We supply parts and low-voltage power boxes to pool equipment brands, and two of them have asked for a complete product: a corded robotic cleaner for inground pools that scrubs floor and walls and keeps the dirt on board. I'd like us to build about 20,000 a year. We have our own lines and toolroom, so I'd rather make simple parts ourselves than buy expensive assemblies. Factory cost should stay under $160 without supply box and cable.

It has to work with what we already ship. The box gives 26 V DC, 6 A steady and 10 A for a few seconds. The 18 m floating cable has two 1.5 mm2 conductors, a 7 mm core and a 14 mm jacket, and leaves about 24 V at the machine. Keep the motors to 110 W together. It should travel at 0.2 m/s or better, filter at least 14 m3/h, and climb wet walls. Pools are up to 3 m deep, with chlorine and full sun. It can find its way at random; nobody is paying for navigation.

Without its cable it must weigh no more than 11 kg and fit a shelf space 500 mm wide, 450 deep and 350 high. Owners haul it out while it's still draining, so each handle must take 150 N, and whatever closes the dirt chamber must hold 100 N of water. They need to empty the filter without tools. Our service people must be able to change a cable or a motor unit without opening anything that is sealed against water.

**Design reasoning**

**What the water and the owner ask of it**

On a wall the cleaner must carry its weight under water and its own drag, with only friction to hold it. I aim for about 2 N of weight under water. At 0.23 m/s the drag is ½ × 1000 × 0.23² × (0.43 × 0.29 m) = 3.3 N at a drag coefficient of 1, so full speed up a wall takes 5.3 N.

At 3 m the seals see 29 kPa. Out of the pool, 9.7 kg of machine and 100 N of water make 195 N, or 98 N on each of two handles.

**A jet that presses the machine down**

The pump stands upright in the middle. It draws water through the bottom and throws it out of the top, so the jet pushes the cleaner onto floor or wall. A pump lying down with a rear jet could also propel the machine, but it would give no force into a wall.

At an expected 16 m3/h, 4.4 kg/s leaves through about 2,100 mm² of open grille at 2.1 m/s. That gives 9.3 N of thrust. Climbing at full speed then needs a friction of 5.3 / 9.3 = 0.57; at half speed it needs about 0.3.

A filter under the pump would be simplest. But with the 194 mm pump column over a lid 30 mm above the floor, the shelf's 350 mm leaves at most 126 mm for the bag, or about 0.17 m² of felt. Two lobes, one each side of the pump, hold 0.21 m² and keep the machine 292 mm high.

**Brushes that drive, tracks that rescue**

Two brush rollers, 84 mm across their fins and 290 mm apart, scrub and drive at once. Rollers alone would be cheaper, but a step's edge between them would catch the intakes, whose lips hang 20 mm above the floor. A rubber track on each side closes that gap. Its ribs run 2 mm clear of a flat floor and grip only at edges and steps.

One motor per side would allow steering. It also means a second reducer, sealed case and shaft seal, and the cost aim rules that out. One reversible gear motor drives both rollers. Turning is left to pauses of the pump, when the nearly weightless machine drifts round.

**From 3,060 rpm to the floor**

The motor turns at 3,060 rpm, and a 49:1 planetary reducer brings that to 62 rpm. T5 pulleys of 20 and 24 teeth give 52 rpm at the rollers, and 2π × 0.042 × 52 / 60 = 0.23 m/s. Climbing takes 5.3 N × 0.042 m / 1.2 = 0.19 N m at the drive pulley. The rated 1.7 N m leaves the rest for bending fins, seals and tracks.

The current limit holds the peak at 2.8 N m. If one roller jams, one belt carries 2.8 / 0.0159 = 176 N. Its ten teeth in mesh bear about 200 N.

The belts run inside the left track's loop, between the two narrow seats that carry the track, so they need no width of their own. A 6801 bearing and an outboard nylon bushing hold the stainless drive shaft on both sides of the pulley. With about 200 N of belt pull, bending and torsion at the pin hole make roughly 120 MPa, against 205 MPa yield for annealed 316. The bearing sees about 120 N.

There is no belt adjuster. A sleeve on a fixed post turns on each belt's back and makes the run 411.6 mm for a 410 mm belt.

**Moving water with 90 W**

The drive takes 20 W of the 110 W, which leaves 90 W for the pump. At 2,800 rpm and 0.22 N m the shaft gives 65 W. A centrifugal wheel would need a volute and give head that I don't need, so I use a three-bladed propeller of 67 mm. Its 48 mm pitch would sweep 27 m3/h without slip; 16 m3/h against 8 kPa is my estimate.

The motor's 25 W of heat leaves through the case wall into the pool. Two lip seals with grease between them guard the shaft.

**Filter and lid**

The outlet fills the top, so the bag comes out below with the lid. Two tabs turned by hand hold it, at 50 N each. Flaps on the two intakes fall shut when the pump stops and keep the dirt in. Cross ribs and ties stiffen the lid, because its rim must not sag so far that the bag's elastic leaves the body. I estimate 2.5 mm of sag, with 3.1 mm available.

**Almost weightless, and upright**

Two foam blocks high under the shell, 1.25 litres each at 150 kg/m3, lift 2 × 1.25 × 0.85 = 2.1 kg. They sit 15 mm toward the drive unit to balance it. A third block lies under the pump.

**Materials and processes**

At 20,000 a year moulds pay for themselves, and moulding puts bosses, ribs and snap features into few pieces.
- Shell, saddle and grille are ASA, which stands the sun. The body and lid are ABS.
- Handles, side plates, propeller and both motor housings are 30% glass-filled PP. The housings' bearing seats are bored after moulding.
- Rollers' ends, pulleys and guides are acetal, which runs wet.
- Tracks and brushes are EPDM.
- The filter screen is moulded in PP, the bushings in PA6, the intake flaps in PVC and the body's drain flaps in silicone.
- The bag's supports and the brushes' lock rods are 316 wire, and the floats closed-cell foam.
- The roller tubes are sawn from extruded PVC pipe, the shafts turned from 316, the motor plate stamped and the bag's felt die-cut.

Moulded walls are mostly 3 to 3.5 mm, with draft. Side holes cost slides, so I group them on faces that one slide can reach.

Motors, bearings, seals, belts, connectors and screws are bought.

**Cable and connections**

The cable enters high on the left through an M20 gland with a bend guard. Two clips on the deck take its pull, and a loop of slack lies round the outlet duct. Sealed M12 connectors join the cable to the drive unit and the drive unit to the pump. A board in the drive unit limits the drive to 1.4 A and the pump to 8.5 A.

**Assembly and service**

Drive unit and pump are built and air-tested at 34 kPa on their own, then screwed into the body. Duct, propeller, screen and lid follow. With each side uppermost in turn, spigots on the body hold the guide rollers until the side plate is screwed on. Tracks, upper floats, shell, handles and grille come last. To change a cable, service undoes the four grille screws and eight handle screws, unscrews the bend guard, lifts the shell, frees two clips and unplugs it. With the shell off, the pump comes out below once propeller, lid and screen are off too; the drive unit follows once the left side plate and the pulley are off.

**Check against the brief**

- Size: met, 439 × 374 × 292 mm including the bend guard, within 500 × 450 × 350 mm.
- Mass: met, 9.7 kg by estimate against 11 kg.
- Speed: met on the floor, 0.23 m/s against 0.2 m/s.
- Flow: to be tested; 16 m3/h expected.
- Cable fit: met; the gland takes 10 to 14 mm, the clips 7 mm.
- Supply: met for steady running, with 4.55 A of 6 A. The 110 W isn't shown: the ratings just reach it, and the propeller's load is estimated. If it draws more, its pitch must drop. The peak is to be tested: both motors at their limits draw 9.9 A, which leaves only 0.1 A for the limits' scatter. The pump's limit must be lowered by the rest.
- Finding its way at random: to be tested; the pump's pauses may turn it too little, and then they must last longer.
- Wall climbing: to be tested. It needs a friction of 0.57 at full speed, and slick tile may only allow a slow climb. Below 2 / 9.3 = 0.22 it can't climb, and the brushes need a grippier rubber.
- 3 m depth: to be tested on both sealed units.
- Chlorine and sun: to be tested; the PP handles and side plates need a UV stabiliser.
- 150 N per handle: to be tested. Owners will also haul the full machine up by one handle, and one laid out for 150 N would fall 45 N short of its 195 N. So each handle and its fastening are laid out for 2 × 195 = 390 N, which leaves a margin for jerks. Hung from one handle, the machine swings that side up, so the pull can point anywhere from upward to outward. The lower screws then see at most 390 / 2 × √(1 + (38 / 41)²) = 266 N each. Their 7 mm of full thread in ABS bears π × 4.2 × 7 × 10 = 920 N at a shear of 10 MPa. The grip, with a section modulus of about 440 mm³, sees at most 390 × 114 / 4 / 440 = 25 MPa, against about 70 MPa for its glass-filled PP. Before release each handle and its fastening must be tested at 390 N, both ways.
- 100 N of water: to be tested, also hung from one handle, with the water toward one tab; the lid's sag has only 0.6 mm in hand.
- Emptying without tools: met, by two hand-turned tabs.
- Service without opening sealed cases: met; the pump's lead is changed together with the pump.
- 20,000 a year: not shown; cycle times and mould cavities must be worked out.
- $160: not costed. The single gear motor, random turning and moulded parts serve it. All parts must be priced before moulds are ordered.

Three other weak spots stay open. A jammed roller leaves the belt 14% in hand, without the rotor's inertia; that shock must be calculated, and the belt widened if need be. Belt tension depends on moulded sizes, so the sleeve must be sized to the first mouldings. And the foam's density sets the weight under water: at 60 kg/m3 instead of 150 the machine would float. Its tolerance must be fixed.

design.py (build123d, millimetres) builds the pieces and their assembly, and ends with product, the parts list, where each made piece names the folder of its shop programs. Its other words: bodies: what moves as one, the first standing still; joins: how the copies of a body hold; joints: a tree, each at 0 in the pose drawn; after: joints that move first; holds_by: the pair that keeps a setting, or hand, or load; lifted: off the floor for this move; stops: copies that meet at the end of a range; couples: gears, screws, belts and cables; rolls: how it runs on the floor; cables: drawn only; order: each copy with the way it comes from, and how far; show: about six seconds of the product at work; comes_out: pulls right out; along: threaded on before the wire is fixed; yearly: how many are made in a year; spec: the ratings, loads, sizes and flows of such a product; drives: what moves each axis; unit: two parts of one bought reducer or screw. Part 1 of 3:

FILE: design.py
"""Tracked robotic cleaner for inground pools. X runs along the rollers, the front is at -Y, Z is up."""

import math
from functools import cache

from build123d import *


WALL, BIG_WALL = 3, 3.5  # of most mouldings; of the shell and the inner body
PILOT = {2.9: 2.3, 3.5: 2.8, 4.2: 3.3}  # cored holes for thread-forming screws
CLEAR = {2.9: 3.2, 3.5: 3.8, 4.2: 4.6}
COVE, SMALL_COVE = WALL / 2, 1.1  # radii of the inside corners of mouldings; of those in pulleys and the pin cover
SHUT_OFF = 4  # degrees off the pull, where a mould's cavity shuts on its core

# Rollers and tracks
AXLE_Y, AXLE_Z, AXLE_D, AXLE_TIP = 145, 42, 12.7, 210  # half-inch stub axles
BRUSH_R, WRAP_T, WRAP_GRIP, FIN_T, FIN_ROWS, STUD_X = 42, 2.8, 0.65, 2.2, 18, 142
FIN_GROUPS = ((4, 70), (78, 135))
FIN_SPLITS = ((0.5,), (0.3, 0.72), (0.18, 0.6))  # where the fins of three rows in turn are slit
TUBE_D, TUBE_WALL, TUBE_HALF = 60, 5, 146.5
FLANGE_D, FLANGE_X, TRACK_GRIP = 67, 151, 2  # the track is so much under its seats, which stretches it by 1.6%; it rides clear of a flat floor and grips steps
TRACK_X, TRACK_T, RIB_H, RIB_W, RIB_TIP, RIBS, FIRST_RIB = (151.5, 181.5), 4, 6, 15, 195, 18, 42
DISC_X, HEX_AF, CLIP_X = (177.5, 182, 184.5, 185.5), 15.6, 202.9
ROD_D, ROD_R, ROD_START, TUBE_SCREW_X = 2, 32.4, 3, 137.5
SEAM_TABS, SEAM_STRAPS, SEAM_EYE, SEAM_GAP = 6, 5, 3, 1.1  # straps to a tab; an eye's outside radius
SEAM_ANGLE = 40  # the wraps' seams face the body

# Belt drive, T5
PITCH, DRIVE_TEETH, ROLLER_TEETH, BELT_W, BELT_T = 5, 20, 24, 8, 1
DRIVE_HUB_D, BELT_FLANGE_D, HEX_PLAY = 24, 36, 0.1
DRIVE_Z, LANE, LANE_GAP, LANE_X, LANE_DRAFT = 74, 8.5, 3, 167, 0.6
GATE_POCKET = (2, 0.7)  # wide, deep: in a guide roller's rim, it keeps the gate's scar off the track
GUIDE_D, GUIDE_BORE, SLEEVE_X, LEAD_IN = 15.6, 12.5, (151.3, 182.2), 0.6
SLEEVE_D, SLEEVE_RAMP = 31.5, 5  # it takes up the play of axle, pulleys and sleeve, and tensions the belt to about 30 N

# Side plates
PLATE_CROWN = ((0, 215), (60, 214.3), (100, 211.5), (125, 207), (147, 202.5), (180, 198.5))  # (y, x) of the outer face
PLATE_TOP, PLATE_BOTTOM, PLATE_RIM_X, NOSE_R, NOSE_X = 136, 21, 186, 24, 199.5
SHELF_Y, SHELF_Z, TRACK_WAY_X, TRACK_WAY_Y, TRACK_WAY_Z = (123, 148), 96, RIB_TIP + 2.5, 119, 69
GUSSET = ((204, SHELF_Y[0], SHELF_Z - 2), (203.7, SHELF_Y[1] - 0.5, SHELF_Z + 1), (200, SHELF_Y[1] - 4, 71))  # the corners of its back
UPPER_POST, SLEEVE_POST, LOWER_POST = (29, 90), (68, 75), (49, 36)  # (y, z)
POST_D, POST_X, POST_FLOOR = 11.6, 161, 4.5  # each post meets a spigot of the body at POST_X, inside its roller
PEG_SLOT, POST_HOLE = 1.2, 4.2  # one of a plate's two pegs stands in a slot that is so much longer than wide; its screws pass ISO 273 coarse holes
PLATE_WINDOW = ((115, 28), (128, 27), (127, 40), (128, 55), (116, 46))
PLATE_DIMPLES = (((215, -28, 73), (215, 28, 73)), ((215, -26, 44), (215, 26, 44)), ((214.6, 48, 107), (210.4, 112, 86)), ((214.2, 64, 34), (210.6, 110, 42)))  # end to end
UPPER_GUIDE_R, LOWER_GUIDE_R = 12, LOWER_POST[1] - AXLE_Z + TUBE_D / 2
BUSH_D, BUSH_WAIST, SHAFT_BUSH_D, SHAFT_BUSH_X = 17, 6, 12, 189
BUSH_KEY, BUSH_PLAY, BUSH_RUN = (1, 2.4, 2.6), 0.2, 0.35  # high, wide, long; play in the seat and on the shaft, with room for wet nylon to swell

# Shell: arches (half length, height, fullness) stand on FAN_Z
FAN_Z, SIDE_X, SIDE_LEAN = 60, 162.5, 3.3
PANEL_ARCH, FOOT_ARCH, CHEEK_ARCH, SIDE_ARCH = (181, 207, 2.28), (149.5, 186, 2.85), (148, 184, 2.65), (143, 176, 2.45)
BAND_X = (74, 81)
SHELL_ROWS = (  # angle, band's rise, panel's edge, flank's drop, flank's edge, foot of the step, cheek's edge
    (0, 0, 80, 4, 135, 142, 158.5), (10, 0, 81, 4, 135, 142, 157.5), (20, 0, 82.5, 4, 135, 142, 155), (30, 0, 84.5, 4, 135, 141.5, 151.5),
    (40, 0, 87, 4, 134.5, 141, 148), (50, 0, 90, 4, 133, 139.5, 144), (60, 1.2, 94, 3, 129.5, 138.5, 143.5), (70, 5.5, 97.5, 0, 125, 137, 145),
    (80, 8.3, 100, -2.3, 121.5, 134.5, 145.5), (90, 9, 101, -3, 120, 133.5, 145.5))
SHELL_RIM = ((0, 123), (18, 122), (44, 113), (89, 104), (150, 95), (170, 86), (200, 86))  # (y, z)
VEE, VEE_DEPTH = ((30, 21), (51, 41)), 1.5  # (angle, half width) at its foot and at the saddle
AIR_HOLES, AIR_HOLE_Y, BLEED_X, BLEED_D = (-63.5, 0, 63.5), 133.5, 94, 2.5
VENT_X, VENT_TIP, VENT_STEPS = 113, (101, 233), ((125, 223.5, 16), (135.5, 212, 22))  # (y, z, width)
VENT_ROOMS = (((109, 227, 2), (122.5, 221.7, 5)), ((122, 221.5, 2.5), (125.6, 221.5, 2.5)), ((121, 216.3, 5.5), (133, 210.3, 8)), ((132.5, 210, 7.5), (136.2, 210, 7.5)))  # (y, z, half width)
BADGE, BADGE_Z, LABEL = (37, 18), 124, ((-57, 116), (-63, 142), (-96, 138), (-128, 125), (-126, 112))
GUARD_AT, GUARD_TILT, GUARD_THREAD, GUARD_PAD = (-127, 0, 256), 20, 20, 4.5  # M20 x 1.5 cable gland
CABLE_D, CORE_D, LEAD_D = 14, 7, 6  # the floating jacket, the sheathed cable in it, and the pump's lead

# Saddle and grille
TOP_Z, CROWN_R, RING_R, CAP_R, CAP_SEAT = 292, 127, 62, 53, 276.5
TONGUE, WING, WING_RISE, PIP = (41, 130), (72.5, 66), 3.5, (66, 45)  # (x, y)
GROOVE_X, GROOVE_Y = 26, (73, 110)
GRILLE_R, GRILLE_HUB_R, SPOKES, HUB_SPOKES, SPOKE_W, TOP_SCREW = 31, 16, 16, 6, 2.2, 33

# Handles
HANDLE_ROWS = (  # y, top on the wall, crest, upper nose, lower nose, bottom on the wall
    (0, 232, (168, 227), (205, 188), (201, 162), 158), (18, 231.7, (168, 226.5), (205, 188), (201, 162), 158),
    (36, 229.8, (168.4, 224.4), (204.7, 188.2), (200.7, 162.2), 158.2), (54, 224.5, (169, 219), (202, 189), (198, 163.3), 159.6),
    (72, 214, (168, 207.5), (192, 189.5), (188, 167.7), 164), (87, 201.8, (165.3, 195.7), (179, 185.3), (176, 170.6), 167.4),
    (99, 190, (163.4, 184.8), (171, 178.3), (168.7, 168.4), 166), (109, 179.6, (162.1, 175.9), (166.8, 171.6), (165.2, 164.4), 162.9),
    (117, 171, (161, 169), (164.5, 166.5), (163.5, 161), 160))
GRIP_RIBS, RIB_COVE = (5, 15, 25, 35, 45), 1  # upright, in the open back of the grip; the radius at their roots
HANDLE_TIP_ROOM = (114, 169.5, (158.5, 169), (162, 166.3), (161.3, 163.8), 163.4)
GRIP_Y, GRIP_X, GRIP_TOP = 57, 184, 195
HANDLE_SCREWS, HANDLE_SEAT = ((46, 220), (88, 179)), 160  # (y, z), and the x of the screws' heads
SEAT_NOTCH, SEAT_NOTCH_LEAN = 5.5, 17  # opens the upper counterbores where they graze the handle's back, which would leave a feather edge

# Inner body, lid, screen and bag
BODY_X, BODY_Y, BODY_Z, DECK_Z, DECK_Y = 146, 99, 30, 226, 60
DUCT_D, PUMP_POST, CABLE_X, GROMMET_D = 70, (23.5, 40.7), -70, 20
CLAMP_X, CLAMP_Z, CLAMP_ARM, CLAMP_R, CLAMP_W, CLAMP_T = (-106, -94), 251.7, 11, 5.5, 9, 1.2  # two P-clips in line behind the bend guard take the cable's pull
LOOP_R, LOOP_Z = 56, 245  # the cable's slack lies round the duct
DRAIN, DRAIN_D, DRAIN_STUDS, STUD_D = (26, 48), 16, (7, 15), 3.2  # (y, z), on the bag's clean side; studs from the hole's middle
DRAIN_FLAP = (26, 34, 4, 1.5)  # wide, high, above the hole's middle, thick
SCREEN, SCREEN_T, SCREEN_X, SCREEN_SCREW = ((44, 40.5), (58, 205)), 2.5, 139, (70, 66.5)
LATTICE, LATTICE_PITCH, LATTICE_COLUMNS = 12, 17, 16
SCREEN_RIBS = ((-7, 34.2, 172), (-4, 34.2, 172), (0, 42, 172), (4, 34.2, 205), (7, 0, 172))  # the lattice's bar, the y of the rib's edge at its foot, its top
SCREEN_ROWS = [71 + LATTICE_PITCH * k for k in range(8)]
BAG_T, BAG_PLAY, BAG_TOP, BAG_LEAN, BAG_BENDS = 1.5, 0.4, 172, 3.3, (23, 6, 6)  # radii in the middle of the felt: under the screen, and at a lobe's top
STAND_OFFS, STAND_OFF_PITCH = 11, 24  # ribs on the body's front and rear wall, between which the water leaves the bag
HEM_CORD, HEM_GRIP, HEM_BEAD, RIM_H, RIM_T = 3, 0.2, 1.4, 5.2, 2.4  # the bag's elastic lies under a bead on the lid's rim
SUPPORT, SUPPORT_D, LIP_Z = (122, 76), 5, 20  # the intakes' lips reach down to LIP_Z
SUPPORT_FOOT, SUPPORT_TOP, SUPPORT_BEND = BODY_Z + 2, BAG_TOP - BAG_T - SUPPORT_D / 2, 15
THROAT_X, THROAT_Y, THROAT_TOP, THROAT_WALL, FLAP_AT, FLAP_OPEN, FLAP_TAIL = 88, (57, 79), 50, 2.3, (85, 51), 70, 4.6
FLAP_COVE = 0.9  # at the root of the lip on a flap's tail
LID_RIB, CROSS_RIB_X, SKID_END, TIE_Y, TIE_TOP = 2.4, 127.5, 80, 58, 48  # the lid's cross ribs stand just clear of the lock tabs
TAB_X, TAB_W, TAB_LEAD = 152.5, 11.5, 0.6
TAB_SHOULDER, TAB_RING, TAB_RECESS = (5.5, 4), 2, 0.5  # a DIN 923 screw squeezes the friction ring's cord by a quarter

# Floats: they leave about 0.2 kg of weight under water; pressed on by the jet's 9 N, the brushes climb at a friction of 0.3, and at full speed at 0.6
FLOAT_X, FLOAT_CHANNEL, FOAM_SQUEEZE = (-38, 51), (20, 48), 0.5  # the channel's half width and floor
TRIM_HALF, TRIM_PEG, TRIM_PEG_D = 103, (80, 80), 5  # closed-cell foam of 150 kg/m3: its density sets the weight under water
TRIM_X = -15  # the trim floats' middle lies toward the drive unit, whose weight they balance
TRIM_SECTION = ((60, 226), (96.2, 189.8), (97.5, 115), (165, 115), (157, 150), (120, 211), (60, 250))  # (y, z)

# Pump
PUMP_Z, PUMP_TOP, PUMP_COVER_T, PUMP_R, PUMP_MOUTH, PUMP_GLAND_X = 98, 196, 3.5, 38, 39.8, 26
PUMP_FLANGE_R, PUMP_FLANGE_T, PUMP_SCREW_R, PUMP_RING = 55, 4.4, 50.5, 85  # the O-ring's bore
STATOR_D, STATOR_SEAT = 78, 77.9  # pressed against the wall, which passes the motor's 25 W to the pool with a rise of 20 K
YOKE_T, MAGNET_ARC = 6, 130  # the stator's steel ring, and each of its two ferrite magnets
BRUSH_RING_Z, BRUSH_RING_R, STATOR_Z, PUMP_BEARINGS = 112, 37.8, (126, 184), (103, 188)
COVER_PILOT, PILOT_END = STATOR_D - 9.1, STATOR_Z[1] - 3  # 0.1 under the stator's counterbore
PUMP_SEALS, PUMP_SEAL, PROP_FLAT = (199.5, 206.5), (7, 18, 7), 2.5  # bore, outside, width; the bearing passes clear over the seals' land
PROP_Z, PROP_D, PROP_PITCH, PROP_HUB, BLADES = 245, 67, 48, 8, 3
PUMP_SHAFT_TOP = PROP_Z + PROP_HUB  # the propeller's washer seats on steel
STATOR_FLOAT, SPRING_ROOM, SPRING_FREE = 0.3, 1.1, 1.6  # end play of the stator; fitted and free height of the upper bearing's wave washer

# Drive unit, on the left; distances from the middle
CASE = ((22.7, 49.7), (30.7, 105), (30.7, 168.7))  # the mouth's right half, (y, z)
CASE_FRONT, CASE_MOUTH, CASE_NOSE, CASE_SCREW_SEAT, CASE_SOCKET_Z, LEAD_Z = 139, 53, 155, 145, 175, 62
LEAD_SEAT = CASE_MOUTH - 7  # the face that the cover's socket stands on
CASE_EARS, CASE_FEET = ((24.7, 48.7), (36.5, 90), (38.7, 138), (19, 176.7)), ((-20, 136), (20, 136), (0, 158))
MOTOR_D, MOTOR_PLATE, MOTOR_PLATE_T, MOTOR_PLATE_SCREW, REDUCER_PCD, REDUCER_RATIO = 45, 130, 1.5, (15.5, 101), 35, 49
DRIVE_BEARING, DRIVE_SEAL, DRIVE_SHAFT, CROSS_PIN, PIN_D = 137, 148, (120, 197), 181, 3
DRIVE_BORE, DRIVE_OUTSIDE, DRIVE_WIDTH, SEAL_LAND = 12, 21, 5, 10  # a 6801, which passes clear over the seal's land
BOARD_X, BOARD_Z, BOARD, BOARD_DROP, BOARD_T, BOARD_HOLES = 122, 138, (55, 65), 6.5, 1.6, (22, 21)  # its middle lies BOARD_DROP under that of its holes
TILT_AT, TILT_ANGLE = (8.5, -31.5), 45  # two ball switches lie on the board; one opens nose up, the other tail up
SOCKETS = {"J1": (0, 19, 7.92), "J2": (-10, -19, 2.5), "J3": (10, -19, 3.96)}  # place and pitch: supply (JST VH, three ways), drive (XH) and pump (VH, two ways), so no lead fits another's
BEARING_SEAT, SLIDING_SEAT, DRIVE_SEAT = 21.94, 22.02, 20.98  # the pump's lower seat stays tight 50 K warmer; G7 for its upper one, N7 for the drive's
BEARING_GRIP, BEARING_SLIP = 0.006, 0.01  # k5 and g6 on the shafts
LEAD_THREAD, SOCKET_THREAD, GLAND_PITCH, GLAND_STUB = 12, 16, 1.5, 8  # the pump's cable gland, and the panel sockets
COUPLING, COUPLING_L, CONNECTOR_D, SOCKET_H, PLUG_L = 12, 8, 15, 14, 42  # M12 x 1 power connectors, IEC 61076-2-111
GLAND_SEAL, GLAND_LIFT = 1.2, 1  # their rubber washers, free and squeezed
CORD, GROOVE_W, GROOVE_DEPTH = 2.5, 3.4, 1.9  # O-rings, squeezed by a quarter
DRIVE_SEAL_D, SEAL_OVER, SEAL_BEAD = 22, 0.25, 0.1  # DIN 3760 lip seals come so much over their nominal size, which their seats have; the height of the bead that keeps them in


def tan(degrees):
    return math.tan(math.radians(degrees))


def polar(radius, degrees):
    return radius * math.cos(math.radians(degrees)), radius * math.sin(math.radians(degrees))


def both(points):
    """Each (a, b) and its twin at -a."""
    return [(side * a, b) for a, b in points for side in (-1, 1)]


def corners(a, b):
    return [(a, b), (-a, b), (-a, -b), (a, -b)]


def mirrored(half):
    """The whole of an outline whose right half is given."""
    return [*half, *((-a, b) for a, b in half[::-1] if a)]


def outline(points, plane=Plane.XY):
    return Face(Wire.make_polygon([plane.from_local_coords(p) for p in points]))


def profile(points):
    """A half section (radius, height) to revolve about Z; a third number rounds that corner."""
    face = outline([p[:2] for p in points], Plane.XZ)
    for r, z, rounding in (p for p in points if p[2:]):
        face = face.fillet_2d(rounding, [face.vertices().sort_by_distance((r, 0, z))[0]])
    return face


def slab(points, plane, start, end):
    return Solid.extrude(outline(points, plane.offset(start)), plane.z_dir * (end - start))


def block(x, y, z):
    return Solid.make_box(x[1] - x[0], y[1] - y[0], z[1] - z[0], Plane((x[0], y[0], z[0])))


def peg(d, start, end, at=(0, 0), plane=Plane.XY, draft=0.0):
    """A round peg or pin, d across at start, that narrows by its draft toward end."""
    base = Plane(plane.from_local_coords((*at, start)), plane.x_dir, plane.z_dir * math.copysign(1, end - start))
    length = abs(end - start)
    return Solid.make_cone(d / 2, d / 2 - length * tan(draft), length, base) if draft else Solid.make_cylinder(d / 2, length, base)


def spigot(d, start, end, at=(0, 0), plane=Plane.XY):
    """A post, d across at its tip at start, which has a lead-in; it widens by half a degree toward end."""
    neck = start + math.copysign(LEAD_IN, end - start)
    return peg(d - 2 * LEAD_IN, start, neck, at, plane, -45) + peg(d, neck, end, at, plane, -0.5)


def pilot(size, start, end, at=(0, 0), plane=Plane.XY):
    """The cored hole for a thread-forming screw, from its mouth at start."""
    return peg(PILOT[size] + 0.1, start, end, at, plane, 0.6)


def across(x, at, way=None):
    """At x and (y, z), with Z along X: outward, unless way gives its sign."""
    return Pos(x, *at) * Rot(0, math.copysign(90, way or x), 0)


def inset(points, wall):
    """An anticlockwise polygon, moved inward by wall."""
    moved = []
    for before, corner, after in zip(points[-1:] + points[:-1], points, points[1:] + points[:1]):
        a, b = (Vector(corner) - Vector(before)).normalized(), (Vector(after) - Vector(corner)).normalized()
        shift = Vector(-a.Y - b.Y, a.X + b.X) * (wall / (1 + a.dot(b)))
        moved.append((corner[0] + shift.X, corner[1] + shift.Y))
    return moved


def blended(points, reach, wall, plane):
    """An anticlockwise polygon with its corners blended over reach, and moved inward by wall."""
    runs = []
    for before, corner, after, moved, span in zip(points[-1:] + points[:-1], points, points[1:] + points[:1], inset(points, wall), reach):
        a, b = Vector(corner) - Vector(before), Vector(after) - Vector(corner)
        cut_a, cut_b = min(span, 0.45 * a.length), min(span, 0.45 * b.length)
        a, b = a.normalized(), b.normalized()
        run = Vector(corner) - a * cut_a + Vector(-a.Y, a.X) * wall, Vector(moved), Vector(corner) + b * cut_b + Vector(-b.Y, b.X) * wall
        runs.append([plane.from_local_coords(p) for p in run])
    return Wire([edge for run, following in zip(runs, runs[1:] + runs[:1]) for edge in (Edge.make_bezier(*run), Edge.make_line(run[2], following[0]))])


def drafted(points, reach, plane, start, end, draft, wall=0.0):
    """A blended outline, carried from start to end along the plane's normal and narrowing by its draft."""
    return Solid.make_loft([blended(inset(points, abs(at - start) * tan(draft)), reach, wall, plane.offset(at)) for at in (start, end)], True)


def flared(points, plane, top, foot):
    """An anticlockwise outline at top, which widens toward foot by the angle at which a mould shuts."""
    return Solid.make_loft([outline(inset(points, -abs(at - top) * tan(SHUT_OFF)), plane.offset(at)).outer_wire() for at in (top, foot)], True)


def end_face(solid, way):
    """The face that lies furthest along way."""
    return max(solid.faces(), key=lambda f: f.center().dot(Vector(way)))


def coved(room, way, radius=COVE):
    """A room, rounded where its sides meet the floor that lies along way."""
    return room.solid().fillet(radius, end_face(room, way).edges())


def roots(solid, way):
    """The edges at which bosses and walls stand on the largest face that looks along way."""
    floor = max((f for f in solid.faces() if f.normal_at().dot(Vector(way)) > 0.9), key=lambda f: f.area)
    return [edge for wire in floor.inner_wires() for edge in wire.edges()]


# ---------------------------------------------------------------- shell, saddle, grille

def arch_radius(arch, angle):
    length, height, fullness = arch
    y, z = polar(1, angle)
    return (abs(y / length) ** fullness + abs(z / height) ** fullness) ** (-1 / fullness)


def side_x(z):
    """The outside of the shell's side wall at height z."""
    return SIDE_X - (z - FAN_Z) * tan(SIDE_LEAN)


def panel_z(y):
    length, height, fullness = PANEL_ARCH
    return FAN_Z + height * (1 - abs(y / length) ** fullness) ** (1 / fullness)


def fan_plane(angle):
    y, z = polar(1, angle)
    return Plane((0, 0, FAN_Z), (1, 0, 0), Vector(1, 0, 0).cross(Vector(0, -y, z)))


@cache
def dome(wall=0.0):
    """The shell's body: sections fan from the front over the top to the rear."""
    sections = []
    for angle, rise, panel_x, drop, flank_x, foot_x, cheek_x in (*SHELL_ROWS, *((180 - r[0], *r[1:]) for r in SHELL_ROWS[-2::-1])):
        panel, side = arch_radius(PANEL_ARCH, angle), arch_radius(SIDE_ARCH, angle)
        half = [(side_x(FAN_Z + polar(5, angle)[1]), 5), (side_x(FAN_Z + polar(side, angle)[1]), side), (cheek_x, arch_radius(CHEEK_ARCH, angle)),
                (foot_x, arch_radius(FOOT_ARCH, angle)), (flank_x, panel - drop - 2), (panel_x + 6, panel - drop), (panel_x, panel + rise),
                (min(BAND_X[1], panel_x - 4), panel + rise), (min(BAND_X[0], panel_x - 11), panel)]
        reach = [5, 6, 6, 3, 8, 3, 4, 4, 2]
        sections.append(blended(mirrored(half), reach + reach[::-1], wall, fan_plane(angle)))
    return Solid.make_loft(sections)


@cache
def panel_body(rise, half_width=90):
    """The curve of the shell's middle panel, raised by rise, as a solid."""
    curve = Edge.make_spline([Vector(-half_width, *polar(arch_radius(PANEL_ARCH, a) + rise, a)) + Vector(0, 0, FAN_Z) for a in range(0, 181, 10)])
    return Solid.extrude(Face(Wire([curve, Edge.make_line(curve @ 1, curve @ 0)])), (2 * half_width, 0, 0))


def under_rim(lift=0.0):
    return slab(mirrored([(y, z + lift) for y, z in SHELL_RIM] + [(260, SHELL_RIM[-1][1] + lift), (260, 0)]), Plane.YZ, -260, 260)


def guard_plane():
    x, z = polar(1, GUARD_TILT)
    return Plane(GUARD_AT, (0, -1, 0), (-x, 0, z))


def vent(step):
    """One of the two stacked scoops, at the front right."""
    y, z, width = step
    y0, z0 = VENT_TIP if step == VENT_STEPS[0] else (VENT_STEPS[0][0] - 6, VENT_STEPS[0][1] - 3)
    narrow = 5 if step == VENT_STEPS[0] else VENT_STEPS[0][2] - 1
    sections = [[(VENT_X + side * (w / 2 + 0.06 * low), -(at + 0.04 * low), top - low) for side, low in ((-1, 0), (1, 0), (1, 22), (-1, 22))]
                for at, top, w in ((y0, z0, narrow), (y, z, width))]
    return Solid.make_loft([Wire.make_polygon(points) for points in sections], True)


def vent_slots():
    """The room in each scoop and the slot under its lip, which the core forms from below."""
    rooms, lean = [], tan(SHUT_OFF)
    for back, front in VENT_ROOMS:
        sections = [[(VENT_X + side * (half + low * lean), -y - way * low * lean, z - low) for side, low in ((-1, 0), (1, 0), (1, 28), (-1, 28))] for (y, z, half), way in ((back, -1), (front, 1))]
        rooms.append(Solid.make_loft([Wire.make_polygon(points) for points in sections], True))
    return fourfold([rooms[0].fuse(*rooms[1:])])


def fourfold(solids):
    solids = [*solids, *(s.mirror(Plane.YZ) for s in solids)]
    return [*solids, *(s.mirror(Plane.XZ) for s in solids)]


def handle_holes(side):
    return [peg(CLEAR[4.2], side * 148, side * 170, at, Plane.YZ) for at in both(HANDLE_SCREWS)]


def label_seat(grow=0.0):
    return drafted(list(LABEL), [4, 4, 14, 4, 3], Plane.YZ, -157.6, -170, -3, -grow)


def vee_fields():
    """The sunken V with sloping edges below each tongue of the saddle."""
    (foot, narrow), (head, wide) = VEE
    rows = [(foot - 2, narrow - 2, -0.3), *((foot + (head - foot) * k / 6, narrow + (wide - narrow) * k / 6, 3) for k in range(7)), (head + 6, wide - 1, -0.3)]
    sections = []
    for angle, half, depth in rows:
        radius = arch_radius(PANEL_ARCH, angle)
        sections.append(Wire.make_polygon([fan_plane(angle).from_local_coords(p) for p in mirrored([(half - 1.5 * depth, radius - depth), (half + 3, radius + 2)])]))
    field = Solid.make_loft(sections, True) - panel_body(-VEE_DEPTH)
    return [field, field.mirror(Plane.XZ)]


def shell_windows():
    holes = [peg(4, 195, 230, (x, side * AIR_HOLE_Y)) for x in AIR_HOLES for side in (-1, 1)]
    return holes + [peg(2 * CAP_R + 2, 250, 290)]


@cache
def make_shell(drilled=True):
    with BuildPart() as shell:
        add(dome())
        add(vee_fields(), mode=Mode.SUBTRACT)
        badge = Face(Wire([Edge.make_ellipse(*BADGE, Plane((0, -200, BADGE_Z), (1, 0, 0), (0, 1, 0)))]))
        add([Solid.extrude(badge, (0, 40, 0)) - panel_body(-0.2), label_seat() - behind_side_wall(-0.6)], mode=Mode.SUBTRACT)
        add(fourfold([vent(step) for step in VENT_STEPS]) + [peg(29, 0, 0.1 - GUARD_PAD, plane=guard_plane(), draft=-10)])
        # the room inside, less the pad that takes the bend guard's thread
        pad = slab([(-19, 30), (-17, -10), (-10, -18), (10, -18), (17, -10), (19, 30)], guard_plane(), -GUARD_PAD, 16)
        add(dome(BIG_WALL) - pad, mode=Mode.SUBTRACT)
        add(under_rim(), mode=Mode.SUBTRACT)
        add([peg(33, 0, 30, plane=guard_plane(), draft=-3), peg(23, -GUARD_PAD, -9, plane=guard_plane(), draft=-25)], mode=Mode.SUBTRACT)
        add(shell_windows() + vent_slots() + handle_holes(-1) + handle_holes(1), mode=Mode.SUBTRACT)
        if drilled:
            add([peg(GUARD_THREAD, -10, 1, plane=guard_plane())] + [peg(BLEED_D, 265, 290, (side * BLEED_X, 0)) for side in (-1, 1)], mode=Mode.SUBTRACT)
    return shell.part


def crown_z(radius):
    return TOP_Z - radius ** 2 / (2 * CROWN_R)


@cache
def crown(wall=0.0):
    """The dome on which the saddle's strip and the grille lie."""
    curve = Edge.make_spline([(r, 0, crown_z(r) - wall * math.hypot(1, r / CROWN_R)) for r in range(0, 161, 20)], [(1, 0, 0), (CROWN_R, 0, -160)])
    foot = (0, 0, (curve @ 1).Z)
    return Solid.revolve(Face(Wire([curve, Edge.make_line(curve @ 1, foot), Edge.make_line(foot, curve @ 0)])), 360, Axis.Z).rotate(Axis.Z, 45)


@cache
def saddle_body(wall=0.0):
    x, y = TONGUE
    quarter = [(RING_R + 1.5, 16), (RING_R - 9, 40), (x + 1.5, 56), (x + 2, y + 1.5), (x / 2, y - 3.5)]
    half = [(a, -b) for a, b in quarter[::-1]] + quarter
    reach = [10, 6, 14, 14, 16]
    strip = (drafted(mirrored(half), (reach + reach[::-1]) * 2, Plane.XY, 205, 300, 1.5, wall) & crown(wall)).solid()
    if not wall:
        strip = strip.fillet(2.5, strip.faces().sort_by(Axis.Z)[-1].edges())
    wings = drafted(corners(WING[0] + 0.3, WING[1] + 1), [6] * 4, Plane.XY, 245, 285, 1.5, wall) & panel_body(WING_RISE - wall)
    return strip + wings


def saddle_grooves():
    """The four long dimples in the tongues."""
    (y0, y1), x = GROOVE_Y, GROOVE_X
    rows = [(y0 - 4, -0.3), (y0 - 2, 1.1), *((y0 + 1 + (y1 - y0 - 2) * k / 4, 1.6) for k in range(5)), (y1 + 2, 1.1), (y1 + 4, -0.3)]  # y, depth
    sections = [Wire.make_circle(8, Plane((x, y + 1, crown_z(math.hypot(x, y)) + 8 - depth), (1, 0, 0), (0, 1, -0.1))) for y, depth in rows]
    return fourfold([Solid.make_loft(sections, True)])


@cache
def make_saddle():
    with BuildPart() as saddle:
        add(saddle_body())
        # a wedge along the edge of each wing, and a pip beside it
        y, z = WING[1] - 1, panel_z(WING[1])
        add(fourfold([slab([(y, z + 1.5), (y - 4, z + 7.5), (y - 15, z + 7.6), (y - 15, z + 5.5)], Plane.YZ, TONGUE[0] - 1, WING[0] - 8)]))
        with Locations(*[(x, y, panel_z(y) + 1.6) for x, y in corners(*PIP)]):
            Sphere(4.2, 0, 90, rotation=(0, 0, 0), align=(Align.CENTER, Align.CENTER, Align.MIN))
        add(saddle_body(2.5) - peg(2 * CAP_R + 6, CAP_SEAT - WALL, 300, draft=-1) - [Pos(0, 0, -2.5) * groove for groove in saddle_grooves()], mode=Mode.SUBTRACT)
        add(panel_body(0.05), mode=Mode.SUBTRACT)
        add(saddle_grooves(), mode=Mode.SUBTRACT)
        add(peg(2 * CAP_R + 0.8, CAP_SEAT, 300, draft=-1), mode=Mode.SUBTRACT)
        add([peg(DUCT_D + 6.6, 260, 300)] + [peg(CLEAR[4.2], 260, 300, at) for at in corners(TOP_SCREW, TOP_SCREW)], mode=Mode.SUBTRACT)
    return saddle.part


@cache
def make_grille():
    with BuildPart() as grille:
        add(peg(2 * CAP_R, CAP_SEAT, 300, draft=1) & crown())
        room = peg(2 * CAP_R - 5, CAP_SEAT, 300, draft=1) & crown(WALL)
        add(room - [peg(13, CAP_SEAT - 1, 300, at, draft=-1) for at in corners(TOP_SCREW, TOP_SCREW)], mode=Mode.SUBTRACT)
        with BuildSketch(Plane.XY.offset(CAP_SEAT)):
            Circle(GRILLE_R)
            Circle(GRILLE_HUB_R + SPOKE_W / 2, mode=Mode.SUBTRACT)
            with PolarLocations((GRILLE_R + GRILLE_HUB_R) / 2, SPOKES):
                Rectangle(GRILLE_R - GRILLE_HUB_R + 1, SPOKE_W, mode=Mode.SUBTRACT)
            Circle(GRILLE_HUB_R - SPOKE_W / 2)
            with PolarLocations(GRILLE_HUB_R / 2, HUB_SPOKES, start_angle=30):
                Rectangle(GRILLE_HUB_R, SPOKE_W, mode=Mode.SUBTRACT)
        extrude(amount=20, mode=Mode.SUBTRACT)
        for at in corners(TOP_SCREW, TOP_SCREW):
            add([peg(8.8, CAP_SEAT + WALL, 300, at, draft=-1), peg(CLEAR[4.2], 270, 300, at)], mode=Mode.SUBTRACT)
    return grille.part


# ---------------------------------------------------------------- handles and side plates (drawn on the right side)

@cache
def handle_body(wall=0.0):
    rows = [(wall, *row) for row in HANDLE_ROWS[:-1]] + [(wall - WALL, *HANDLE_TIP_ROOM) if wall else (0, *HANDLE_ROWS[-1])]
    sections = []
    for side, (inward, y, top, crest, upper, lower, bottom) in [*((-1, row) for row in rows[:0:-1]), *((1, row) for row in rows)]:
        points = [(140, bottom - 1), lower, upper, crest, (140, top + 4)]
        plane = Plane((0, side * y * (1 - inward / HANDLE_ROWS[-1][0]), 0), (1, 0, 0), (0, -1, 0))
        sections.append(blended(points, [5, 14, 14, math.dist(upper, crest) / 7, 5], inward, plane))
    return Solid.make_loft(sections)


def behind_side_wall(gap=0.0):
    return slab(mirrored([(side_x(100) + gap, 100), (side_x(280) + gap, 280)]), Plane.XZ, -200, 200)


def hand_hole(grow=0.0, floor=GRIP_TOP):
    """The opening above the grip, which widens outward under the arch."""
    sections = []
    for x, half, side, top in ((148, GRIP_Y - 0.5, 196.5, 203), (168, GRIP_Y, 207, 221), (215, GRIP_Y + 1, 211, 225)):
        y, low = half + grow, floor - (x - GRIP_X) * tan(1)
        corner, ease = Vector(x, y, side + grow), min(7, 0.6 * (side - GRIP_TOP))
        rise = Vector(0, -y / 2, top - side).normalized()
        right = [Vector(x, y, low), corner - (0, 0, ease), corner, corner + rise * 8]
        left = [Vector(x, -p.Y, p.Z) for p in right[::-1]]
        arch = Edge.make_spline([right[-1], (x, 0, top + grow), left[0]], [rise, (0, rise.Y, -rise.Z)])
        sections.append(Wire([Edge.make_line(*right[:2]), Edge.make_bezier(*right[1:]), arch, Edge.make_bezier(*left[:3]), Edge.make_line(*left[2:]), Edge.make_line(left[-1], right[0])]))
    return Solid.make_loft(sections, True)


def finger_room(grow=0.0):
    """Behind the grip; its roof, on which the mould shuts, rises from the grip toward the shell."""
    ends = ((130, GRIP_Y + 0.4 + grow), (GRIP_X, GRIP_Y - 0.5 + grow))
    return Solid.make_loft([outline(mirrored([(half, 140), (half, GRIP_TOP + (GRIP_X - x) * tan(SHUT_OFF))]), Plane.YZ.offset(x)).outer_wire() for x, half in ends], True)


def handle_counterbores():
    y, z = HANDLE_SCREWS[0]
    notch = Pos(0, y, z) * Rot(-SEAT_NOTCH_LEAN, 0, 0) * flared(mirrored([(SEAT_NOTCH / 2, 0), (SEAT_NOTCH / 2, 8)]), Plane.YZ, HANDLE_SEAT, 175)
    return [notch, notch.mirror(Plane.XZ), *(peg(8.6, HANDLE_SEAT, 215, at, Plane.YZ, draft=-1) for at in both(HANDLE_SCREWS))]


@cache
def make_handle():
    with BuildPart() as handle:
        add(handle_body())
        # cored from the back, round the opening, the bosses and the ribs of the grip
        ribs = [slab([(y - t, 130), (y + t, 130), (y + t + 0.7, 215), (y - t - 0.7, 215)], Plane((0, 0, 0), (0, 1, 0), (0, 0, -1)), -GRIP_TOP, -140)
                for y, t in both([(GRIP_Y + 1.4, 1.1), *((y, 0.3) for y in GRIP_RIBS)])]
        bosses = [peg(12.6, 140, 215, at, Plane.YZ, draft=-1) for at in both(HANDLE_SCREWS)]
        room, *pockets = (handle_body(WALL) - hand_hole(WALL, GRIP_TOP - WALL) - ribs - bosses - behind_side_wall(-WALL)).solids().sort_by(SortBy.VOLUME, reverse=True)
        add([room, *(pocket.fillet(RIB_COVE, pocket.edges() - end_face(pocket, (-1, 0, 0)).edges()) for pocket in pockets)], mode=Mode.SUBTRACT)
        add([hand_hole() - finger_room(WALL), finger_room(), behind_side_wall()], mode=Mode.SUBTRACT)
        add(handle_counterbores() + handle_holes(1), mode=Mode.SUBTRACT)
    return handle.part


@cache
def plate_crown(wall=0.0):
    """All that lies inside the side plate's crowned face."""
    points = [(x - wall, -y, -20) for y, x in PLATE_CROWN[:0:-1]] + [(x - wall, y, -20) for y, x in PLATE_CROWN]
    curve = Edge.make_spline(points)
    back = Wire.make_polygon([points[-1], (120, points[-1][1], -20), (120, points[0][1], -20), points[0]], close=False)
    return Solid.extrude(Face(Wire([curve, *back.edges()])), (0, 0, 200))


def plate_outline(wall=0.0):
    """The side plate seen from outside, on the plane of its rim."""
    with BuildSketch(Plane.YZ.offset(PLATE_RIM_X)) as sketch:
        with BuildLine():
            root = (SHELF_Y[0], SHELF_Z - 3)
            ThreePointArc((-root[0], root[1]), (0, PLATE_TOP), root)
            for side in (-1, 1):
                nose = [(side * (AXLE_Y + y), AXLE_Z + z) for y, z in (polar(NOSE_R, a) for a in (45, -20, -86))]
                Line((side * root[0], root[1]), nose[0])
                ThreePointArc(*nose)
                Line(nose[2], (side * 100, PLATE_BOTTOM))
            Line((-100, PLATE_BOTTOM), (100, PLATE_BOTTOM))
        make_face()
        if wall:
            offset(amount=-wall, kind=Kind.INTERSECTION)
    return sketch.sketch.face()


@cache
def plate_body(wall=0.0):
    """The outline, with one degree of draft, up to the crowned face."""
    far = plate_outline(wall + 35 * tan(1)).moved(Location((35, 0, 0)))
    return Solid.make_loft([plate_outline(wall).outer_wire(), far.outer_wire()], True) & plate_crown(wall)


def bush_keys(outside, play, start, end):
    """The two keys that keep a bushing from turning, about Z; with play, their slots."""
    high, wide, _ = BUSH_KEY
    return drafted(corners(outside / 2 + high + play / 2, (wide + play) / 2), [0.4] * 4, Plane.XY, start, end, 1)


def plate_posts():
    return both([UPPER_POST, SLEEVE_POST, LOWER_POST])


def post_bores():
    return [peg(7.2, POST_X + POST_FLOOR, 225, at, Plane.YZ, draft=-0.5) for at in plate_posts()]


def plate_windows():
    windows = [slab(PLATE_WINDOW, Plane.YZ, 190, 220)]
    return windows + [w.mirror(Plane.XZ) for w in windows]


def plate_dimples():
    """Long shallow dimples in the outer face."""
    dimples = []
    for a, b in PLATE_DIMPLES:
        a, b = Vector(a), Vector(b)
        half = 1.6 * (b - a).length
        arc = Edge.make_three_point_arc((-half, 0, 0), (0, 11, 0), (half, 0, 0))
        spindle = Solid.revolve(Face(Wire([arc, Edge.make_line(arc @ 1, arc @ 0)])), 360, Axis.X)
        place = Plane((a + b) / 2 + Vector(10.2 if a.Y > 0 else 10, 0, 0), b - a, (b - a).cross(Vector(1, 0, 0)))
        dimples += [place * spindle, (place * spindle).mirror(Plane.XZ)] if a.Y > 0 else [place * spindle]
    return dimples


def track_way():
    """Where the ribs of the stretched track pass behind the plate, the rim is cut back."""
    way = flared([(TRACK_WAY_Y, TRACK_WAY_Z), (170, TRACK_WAY_Z), (170, SHELF_Z - 5), (TRACK_WAY_Y, SHELF_Z - 5)], Plane.YZ, TRACK_WAY_X, 180)
    return [way, way.mirror(Plane.XZ)]


@cache
def make_side_plate():
    with BuildPart() as plate:
        add(plate_body())
        face = max(plate.faces(), key=lambda f: f.center().X)
        fillet(face.edges(), 2.5)
        add(coved(plate_body(WALL), (1, 0, 0)), mode=Mode.SUBTRACT)
        # a shelf with a gusset over each end of the track
        for side in (-1, 1):
            y0, y1 = side * (SHELF_Y[0] - 3), side * SHELF_Y[1]
            shelf = [[(x, y0, SHELF_Z - 2.6 - d), (x, y0 + side * (5 + d), SHELF_Z - 6 - d), (x, y0 + side * (5.5 + d), SHELF_Z - 2.1 - d),
                      (x, y1 - side * d, SHELF_Z - d), (x, y1 - side * d, SHELF_Z + 3 - d), (x, y0, SHELF_Z + 0.5 - d)] for x, d in ((PLATE_RIM_X, 0), (206.5, 0.4))]
            add(Solid.make_loft([Wire.make_polygon(points) for points in shelf], True))
            gusset = [[(x + thick, side * y, z) for (x, y, z), thick in zip(GUSSET, thicks)] for thicks in ((0, 0, 0), (WALL - 0.3, WALL, WALL))]
            add(Solid.make_loft([Wire.make_polygon(points) for points in gusset], True))
        add(track_way(), mode=Mode.SUBTRACT)
        # posts, bushing bosses and the boss for the drive shaft
        inside = plate_crown(WALL / 2)
        for at in plate_posts():
            add([spigot(POST_D, POST_X, 183, at, Plane.YZ), peg(GUIDE_D, SLEEVE_X[1] + 0.3, 220, at, Plane.YZ, draft=-0.5) & inside])
        add([peg(BUSH_D + 5, PLATE_RIM_X, 220, at, Plane.YZ, draft=-1) & inside for at in both([(AXLE_Y, AXLE_Z)])])  # these keep the end discs on
        add([peg(27, NOSE_X - WALL, 220, at, Plane.YZ, draft=-1) & inside for at in both([(AXLE_Y, AXLE_Z)])])
        add(peg(SHAFT_BUSH_D + 4.4, SHAFT_BUSH_X, 220, (0, DRIVE_Z), Plane.YZ, draft=-0.5) & inside)
        fillet(roots(plate.part, (-1, 0, 0)), SMALL_COVE)
        slots = [bush_keys(d, BUSH_PLAY, 0, -BUSH_KEY[2] - BUSH_PLAY) for d in (SHAFT_BUSH_D, BUSH_D)]
        add([peg(SHAFT_BUSH_D, SHAFT_BUSH_X, 211.5, (0, DRIVE_Z), Plane.YZ, draft=0.6), across(SHAFT_BUSH_X, (0, DRIVE_Z), -1) * slots[0]], mode=Mode.SUBTRACT)
        for at in both([(AXLE_Y, AXLE_Z)]):
            add([peg(BUSH_D, NOSE_X, 180, at, Plane.YZ, draft=0.6), across(NOSE_X, at) * slots[1], peg(23.5, NOSE_X, 220, at, Plane.YZ, draft=-3)], mode=Mode.SUBTRACT)
        add([peg(PILOT[3.5], POST_X, POST_X - 3.5, at, Plane.YZ, draft=2) for at in both([UPPER_POST])])  # these two posts only peg into the body
        add(post_bores() + [peg(POST_HOLE, POST_X - 1, POST_X + POST_FLOOR + 1, at, Plane.YZ) for at in both([SLEEVE_POST, LOWER_POST])], mode=Mode.SUBTRACT)
        add(plate_windows() + plate_dimples(), mode=Mode.SUBTRACT)
    return plate.part


# ---------------------------------------------------------------- rollers, tracks, belts (round pieces: Z is the distance from the middle)

def hexagon(across, start, end, draft=0.5):
    """The hexagon that keys pulley and disc to a roller end; across is taken at the roller pulley's inner face."""
    sizes = [(z, (across - 2 * (z - LANE_X + LANE + LANE_GAP / 2) * tan(draft)) / math.sqrt(3)) for z in (start, end)]
    return Solid.make_loft([Wire.make_polygon([(*polar(r, 60 * k), z) for k in range(6)]) for z, r in sizes], True)


@cache
def make_wheel_tube():
    with BuildPart() as tube:
        with BuildSketch(Plane.XY.offset(-TUBE_HALF)):
            Circle(TUBE_D / 2)
            Circle(TUBE_D / 2 - TUBE_WALL, mode=Mode.SUBTRACT)
        extrude(amount=2 * TUBE_HALF)
        add([peg(CLEAR[2.9], -20, -40, (0, side * TUBE_SCREW_X), Plane.YZ) for side in (-1, 1)], mode=Mode.SUBTRACT)
    return tube.part


def tube_screw_pilot():
    return pilot(2.9, TUBE_WALL - TUBE_D / 2 - 1, -15, (0, TUBE_SCREW_X), Plane.YZ)


@cache
def make_roller_end():
    plug, seat, shoulder, axle = TUBE_D / 2 - TUBE_WALL, TUBE_D / 2, LANE_X - LANE - LANE_GAP / 2, AXLE_D / 2
    with BuildPart() as end:
        revolve(profile([(5.6, TUBE_HALF), (plug - 3.7, TUBE_HALF), (plug - 3.4, 130), (plug - 1, 130), (plug - 0.15, 131.5), (plug + 0.02, TUBE_HALF),
                         (FLANGE_D / 2, TUBE_HALF), (FLANGE_D / 2 - 0.1, FLANGE_X - 1), (FLANGE_D / 2 - 1, FLANGE_X), (seat + 0.05, FLANGE_X), (seat - 0.05, shoulder - 0.5),
                         (seat - 2.4, shoulder - 0.5), (seat - 2.6, 150), (9.4, 150), (9.3, shoulder), (5, shoulder)]), Axis.Z)
        add(hexagon(HEX_AF, shoulder, DISC_X[3] - 0.3))
        with BuildSketch(Plane.XZ):
            with Locations((0, DISC_X[3] - 1)):
                Rectangle(axle, AXLE_TIP - DISC_X[3] + 1, align=Align.MIN)
            fillet(vertices().group_by(Axis.Y)[-1].sort_by(Axis.X)[-1], 4.5)
            with Locations((5, CLIP_X)):
                Rectangle(3, 1.25, align=Align.MIN, mode=Mode.SUBTRACT)  # groove for a DIN 6799 clip
        revolve(axis=Axis.Z)
        add(drafted([(x - plug + 5.3, y) for x, y in corners(3.3, 3.05)], [0.6] * 4, Plane.XY, TUBE_HALF + 0.5, TUBE_SCREW_X - 4, 0.6))  # takes the screw
        with PolarLocations(18.3, 6, start_angle=30):
            with Locations((0, 0, 149)):
                Box(19, 1.8, 4, align=(Align.CENTER, Align.CENTER, Align.MIN))
        revolve(profile([(0, TUBE_HALF), (5.6, TUBE_HALF), (4.6, shoulder + 2), (4.3, 180), (3.2, 185), (2.8, AXLE_TIP - 3), (0, AXLE_TIP - 3)]), Axis.Z, mode=Mode.SUBTRACT)
        add([peg(6, 140, 152, polar(16, 60 * k)) for k in range(-2, 3)], mode=Mode.SUBTRACT)  # the tube floods through these
        add([tube_screw_pilot(), peg(3.6, FLANGE_X, TUBE_SCREW_X + 3.5, (4.2 - plug, 0), draft=1)], mode=Mode.SUBTRACT)
    return end.part


def tip_radius(teeth):
    """Outside radius of a T5 pulley."""
    return round(teeth * PITCH / math.pi - 0.85, 2) / 2


def toothed_lanes(teeth):
    """Two T5 rings, one each side of a flange, about Z = 0, at their standard size under the belt's middle; their draft keeps the belts at the flange."""
    tip = tip_radius(teeth) + (LANE + LANE_GAP) / 2 * tan(LANE_DRAFT)
    with BuildPart() as rings:
        with BuildSketch():
            Circle(tip)
            with PolarLocations(tip, teeth):
                Polygon((-1.9, -0.85), (0.3, -1.7), (0.3, 1.7), (-1.9, 0.85), align=None, mode=Mode.SUBTRACT)
        extrude(amount=LANE + LANE_GAP / 2, both=True, taper=LANE_DRAFT)
        Cylinder(tip + 2.5, LANE_GAP - 0.6)
    return rings.part


def lane_corings(inner, outer):
    top = LANE + LANE_GAP / 2
    return [Solid.revolve(profile([(inner, side * top), (outer, side * top), (outer - 0.15, side * 1.5, SMALL_COVE), (inner + 0.15, side * 1.5, SMALL_COVE)]), 360, Axis.Z) for side in (-1, 1)]


@cache
def make_roller_pulley():
    with BuildPart() as pulley:
        add(toothed_lanes(ROLLER_TEETH))
        add(lane_corings(10.8, 14.2), mode=Mode.SUBTRACT)
        add(hexagon(HEX_AF + HEX_PLAY, LANE_X - 10, LANE_X + 10).moved(Location((0, 0, -LANE_X))), mode=Mode.SUBTRACT)
    return pulley.part


@cache
def make_end_disc():
    seat, (inner, lip, outer, hub) = TUBE_D / 2, DISC_X
    with BuildPart() as disc:
        revolve(profile([(0, inner - 0.5), (10.5, inner - 0.5), (11, inner), (seat - 0.05, inner), (seat + 0.05, lip), (seat + 2.5, lip), (seat + 2.4, outer), (seat - 2.4, outer),
                         (seat - 2.6, inner + 2.5), (11, inner + 2.5), (10.8, hub), (0, hub)]), Axis.Z)
        add(hexagon(HEX_AF - 0.04, inner - 1, hub + 1), mode=Mode.SUBTRACT)  # the hexagon drives it, and the side plate keeps it on if it works loose
    return disc.part


def fin_spans(row):
    for start, end in FIN_GROUPS:
        marks = [start - 1, *(round(start + f * (end - start)) for f in FIN_SPLITS[row % 3]), end + 1]
        yield from ((a + 1, b - 1) for a, b in zip(marks, marks[1:]))


def eye_windows(inside):
    """Windows open the rod's channel to the inside and to the outside by turns, so that each tab has straps on both sides of the rod and is a closed eye."""
    tab, windows = TUBE_HALF / SEAM_TABS, []
    strap = (tab - 2 * SEAM_GAP) / SEAM_STRAPS
    for k in range(SEAM_TABS):
        for step in range(0 if inside else 1, SEAM_STRAPS, 2):
            start = k * tab + SEAM_GAP + step * strap
            ends = max(start - (0 if step else SEAM_GAP), ROD_START), start + strap + (SEAM_GAP if step == SEAM_STRAPS - 1 else 0)
            windows.append(peg(ROD_D, *ends, (ROD_R, 0)) + block((25, ROD_R) if inside else (ROD_R, BRUSH_R), (-ROD_D / 2, ROD_D / 2), ends))
    return windows

@cache
def make_brush_wrap():
    inner, outer, step = TUBE_D / 2 - WRAP_GRIP, TUBE_D / 2 + WRAP_T, 360 / FIN_ROWS
    with BuildPart() as wrap:
        revolve(profile([(inner, 0.25), (outer, 0.25), (outer, TUBE_HALF - 0.25), (inner, TUBE_HALF - 0.25)]), Axis.Z)
        fin = [(outer - 1, -FIN_T / 2 - 0.2), (BRUSH_R - 0.5, -FIN_T / 2 + 0.2), (BRUSH_R, 0), (BRUSH_R - 0.5, FIN_T / 2 - 0.2), (outer - 1, FIN_T / 2 + 0.2)]
        add([slab(fin, Plane.XY, *span).rotate(Axis.Z, step * (row + 0.5)) for row in range(FIN_ROWS) for span in fin_spans(row)])
        stud = Solid.make_sphere(3.4, Plane((outer - 0.4, 0, STUD_X), (0, 0, 1), (1, 0, 0)), angle1=0)
        add([stud.rotate(Axis.Z, step * (row + 0.5)) for row in range(FIN_ROWS)])
        # the seam: the two edges end in eyes by turns, and the lock rod runs through all of them
        top, tab, wide = ROD_R + SEAM_EYE, TUBE_HALF / SEAM_TABS, SEAM_EYE + SEAM_GAP
        add(slab([(inner + 0.5, -3.8), (top, 0.2 - SEAM_EYE), (top, SEAM_EYE - 0.2), (inner + 0.5, 3.8)], Plane.XY, 0.25, TUBE_HALF - 0.25))
        for k in range(SEAM_TABS):
            side = 1 if k % 2 else -1
            add(block((25, top + 1), sorted((side * SEAM_EYE, side * wide)), (k * tab - SEAM_GAP / 2, (k + 1) * tab + SEAM_GAP / 2)), mode=Mode.SUBTRACT)
        add([block((25, top + 1), (-wide, wide), (k * tab - SEAM_GAP / 2, k * tab + SEAM_GAP / 2)) for k in range(1, SEAM_TABS)], mode=Mode.SUBTRACT)
        add(eye_windows(True), mode=Mode.SUBTRACT)
        add(eye_windows(False), mode=Mode.SUBTRACT)
        add(peg(5.8, -20, -40, (0, TUBE_SCREW_X), Plane.YZ), mode=Mode.SUBTRACT)  # the head of the end's screw keeps the wrap from slipping
    return wrap.part


@cache
def make_lock_rod():
    with BuildPart() as rod:
        Cylinder(ROD_D / 2, TUBE_HALF - ROD_START - 0.5, align=(Align.CENTER, Align.CENTER, Align.MIN))
    return rod.part


def loop_path(wheels, lift):
    """The closed run in the YZ plane, anticlockwise round wheels (y, z, radius), lifted off them; a negative radius presses from outside."""
    touches = []
    for (y0, z0, r0), (y1, z1, r1) in zip(wheels, wheels[1:] + wheels[:1]):
        heading = math.degrees(math.atan2(z1 - z0, y1 - y0) - math.asin((r1 - r0) / math.hypot(y1 - y0, z1 - z0)))
        touches.append(heading - 90)
    edges = []
    for k, (y, z, r) in enumerate(wheels):
        start, end = touches[k - 1], touches[k]
        sweep = (end - start) % 360 if r > 0 else -((start - end) % 360)
        points = [Vector(0, y, z) + Vector(0, *polar(r + lift, start + f * sweep)) for f in (0, 0.5, 1)]
        y1, z1, r1 = wheels[(k + 1) % len(wheels)]
        edges += [Edge.make_three_point_arc(*points), Edge.make_line(points[2], Vector(0, y1, z1) + Vector(0, *polar(r1 + lift, end)))]
    return edges


def loop_band(wheels, thickness):
    return Face(Wire(loop_path(wheels, thickness)), [Wire(loop_path(wheels, 0))])


def stations(edges, count, first):
    """Planes at even steps along a run: X along it, Y outward, Z across."""
    total = sum(e.length for e in edges)
    for k in range(count):
        way = (first + k * total / count) % total
        for edge in edges:
            if way <= edge.length:
                yield Plane(edge @ (way / edge.length), edge % (way / edge.length), (-1, 0, 0))
                break
            way -= edge.length


TRACK_R = TUBE_D / 2 - TRACK_GRIP
TRACK_WHEELS = [(AXLE_Y, AXLE_Z, TRACK_R), (*UPPER_POST, UPPER_GUIDE_R), (-UPPER_POST[0], UPPER_POST[1], UPPER_GUIDE_R), (-AXLE_Y, AXLE_Z, TRACK_R)]


@cache
def make_track():
    """The left track, from its inner edge at X = 0 outward."""
    width, reach = TRACK_X[1] - TRACK_X[0], RIB_TIP - TRACK_X[0]
    with BuildPart() as track:
        extrude(loop_band(TRACK_WHEELS, TRACK_T), width, (-1, 0, 0))
        sections = []
        for z, half, root, top in ((0, RIB_W / 2, -1.2, RIB_H), (width, RIB_W / 2, -1.2, RIB_H), (width, RIB_W / 2 - 1, 0.9, RIB_H), (reach - 7, RIB_W / 2 - 1.2, 1.1, RIB_H - 0.2), (reach, RIB_W / 2 - 3, 1.3, RIB_H - 1.5)):
            arc = Edge.make_three_point_arc((-half, root, z), (0, top, z), (half, root, z))
            sections.append(Wire([arc, Edge.make_line(arc @ 1, arc @ 0)]))
        rib = Solid.make_loft(sections[:2], True) + Solid.make_loft([w.moved(Location((0, -0.1, -0.5))) for w in sections[2:]], True)
        add([plane * rib for plane in stations(loop_path(TRACK_WHEELS, TRACK_T), RIBS, FIRST_RIB)])
    return track.part


BELT_WHEELS = [(AXLE_Y, AXLE_Z, tip_radius(ROLLER_TEETH)), (*SLEEVE_POST, -SLEEVE_D / 2 - BELT_T), (0, DRIVE_Z, tip_radius(DRIVE_TEETH))]


@cache
def make_belt():
    """The rear belt."""
    # its teeth are drawn on the free runs only
    with BuildPart() as belt:
        extrude(loop_band(BELT_WHEELS, BELT_T), BELT_W / 2, (1, 0, 0), both=True)
        run = loop_path(BELT_WHEELS, 0)
        tooth = slab([(-1.3, 0.3), (-0.9, -1.2), (0.9, -1.2), (1.3, 0.3)], Plane.XY, -BELT_W / 2, BELT_W / 2)
        planes = stations(run, round(sum(e.length for e in run) / PITCH), 0)
        add([plane * tooth for plane in planes if all(math.hypot(plane.origin.Y - y, plane.origin.Z - z) > r + 3 for y, z, r in BELT_WHEELS if r > 0)])
    return belt.part


def roller_bore(start, end):
    """The bore of a guide roller or sleeve, from end back to start, with a lead-in at both."""
    bore = GUIDE_BORE / 2
    return [(bore + LEAD_IN, end), (bore + 0.15, end - 1), (bore, 0), (bore + 0.15, start + 1), (bore + LEAD_IN, start)]


def guide_roller(radius):
    (a, b), tube = (x - LANE_X for x in SLEEVE_X), GUIDE_D / 2
    with BuildPart() as roller:
        revolve(profile([(tube, a), (tube + 0.2, -1.2), (radius, -1.1), (radius, 1.1), (tube + 0.2, 1.2), (tube, b), *roller_bore(a, b)]), Axis.Z)
        wide, deep = GATE_POCKET
        add(block((radius - deep, radius + 1), (-wide / 2, wide / 2), (-2, 2)), mode=Mode.SUBTRACT)
    return roller.part


@cache
def make_upper_guide():
    return guide_roller(UPPER_GUIDE_R)


@cache
def make_lower_guide():
    return guide_roller(LOWER_GUIDE_R)


@cache
def make_stepped_sleeve():
    """The belt rides up a ramp from the thin part, or over the chamfer at the other end, onto the thick part, which tensions it."""
    half, tube, rim = (SLEEVE_X[1] - SLEEVE_X[0]) / 2, GUIDE_D / 2, SLEEVE_D / 2
    with BuildPart() as sleeve:
        revolve(profile([(tube, -half), (tube + 0.15, -SLEEVE_RAMP), (rim + 0.05, 0), (rim - 0.07, half - 3), (rim - 1.2, half), (rim - 2.2, half), (rim - 2.4, 1.2),
                         (tube + 1.4, -1.2), (tube + 0.4, -1.2), (tube + 0.2, half), *roller_bore(-half, half)]), Axis.Z)
    return sleeve.part


def flanged_bush(shaft, seat, length, flange, thick):
    """Keyed in its seat, and kept there by what lies on its flange."""
    bore, outside = (shaft + BUSH_RUN) / 2, (seat - BUSH_PLAY) / 2
    tip = outside - length * tan(0.6)
    with BuildPart() as bush:
        revolve(profile([(0, -length), (tip - 0.4, -length), (tip, 0.8 - length), (outside, 0), (flange / 2, 0), (flange / 2 - 0.3, thick), (0, thick)]), Axis.Z)
        add(bush_keys(seat, 0, 0, -BUSH_KEY[2]))
        revolve(profile([(0, -length), (bore + 0.1, -length), (bore, -BUSH_WAIST), (bore + 0.08, thick - 0.4), (bore + 0.5, thick), (0, thick)]), Axis.Z, mode=Mode.SUBTRACT)
    return bush.part


@cache
def make_axle_bushing():
    return flanged_bush(AXLE_D, BUSH_D, NOSE_X - PLATE_RIM_X, 22, 2.2)


@cache
def make_shaft_bushing():
    return flanged_bush(8, SHAFT_BUSH_D, 9, 16, 2)


# ---------------------------------------------------------------- inner body, duct, screen, lid and bag

def body_x(z):
    """The outside of the inner body's side wall at height z."""
    return BODY_X - (z - BODY_Z) * tan(1)


def inside_body_sides(wall):
    return slab(mirrored([(body_x(0) - wall, 0), (body_x(260) - wall, 260)]), Plane.XZ, -150, 150)


@cache
def body_box(wall=0.0):
    roof = mirrored([(BODY_Y + 11, 0), (BODY_Y + 11, DECK_Z + DECK_Y - BODY_Y - 11), (DECK_Y, DECK_Z)])
    roof = Solid.extrude(Face(blended(roof, [5] * 6, wall, Plane.YZ.offset(-160))), (320, 0, 0))
    return drafted(corners(BODY_X, BODY_Y), [6] * 4, Plane.XY, BODY_Z, DECK_Z + 5, 1, wall) & roof


def body_room():
    """Coved where the side walls meet deck and shoulders."""
    room = body_box(BIG_WALL).solid()
    across_roof = lambda e: abs((e % 0.5).X) > 0.999
    return room.fillet(BIG_WALL / 2, [e for e in room.edges() if e.bounding_box().min.Z > BAG_TOP and not across_roof(e)])


def drain_studs():
    return [(y + step, z + rise) for y, z in both([DRAIN]) for step, rise in both([DRAIN_STUDS])]


def peg_slot(side):
    """For the side plate's rear peg, which only keeps the plate from turning about the front one."""
    mouth, end = POST_X + 1, 140
    with BuildSketch(Plane.YZ.offset(side * mouth)) as slot:
        with Locations(UPPER_POST):
            SlotCenterToCenter(PEG_SLOT, PILOT[3.5] + 0.1)
    return Solid.extrude_taper(slot.sketch.face(), (side * (end - mouth), 0, 0), 0.6)


def body_side_holes(side):
    holes = [pilot(4.2, side * 156, side * 136, at, Plane.YZ) for at in both(HANDLE_SCREWS)]
    holes += [pilot(3.5, side * (POST_X + 1), side * 140, at, Plane.YZ) for at in plate_posts() if at != UPPER_POST] + [peg_slot(side)]
    holes += [peg(DRAIN_D, side * 140, side * 160, at, Plane.YZ) for at in both([DRAIN])]
    holes += [peg(STUD_D, side * 140, side * 160, at, Plane.YZ) for at in drain_studs()]
    if side < 0:
        holes += [peg(28.4, -140, -160, (0, DRIVE_Z), Plane.YZ)] + [peg(CLEAR[4.2], -139, -160, at, Plane.YZ) for at in CASE_FEET]
    return holes


def bag_y(z):
    """The outside of the bag's front or rear at height z."""
    return BODY_Y - BIG_WALL - BAG_PLAY - (z - BODY_Z) * tan(BAG_LEAN)
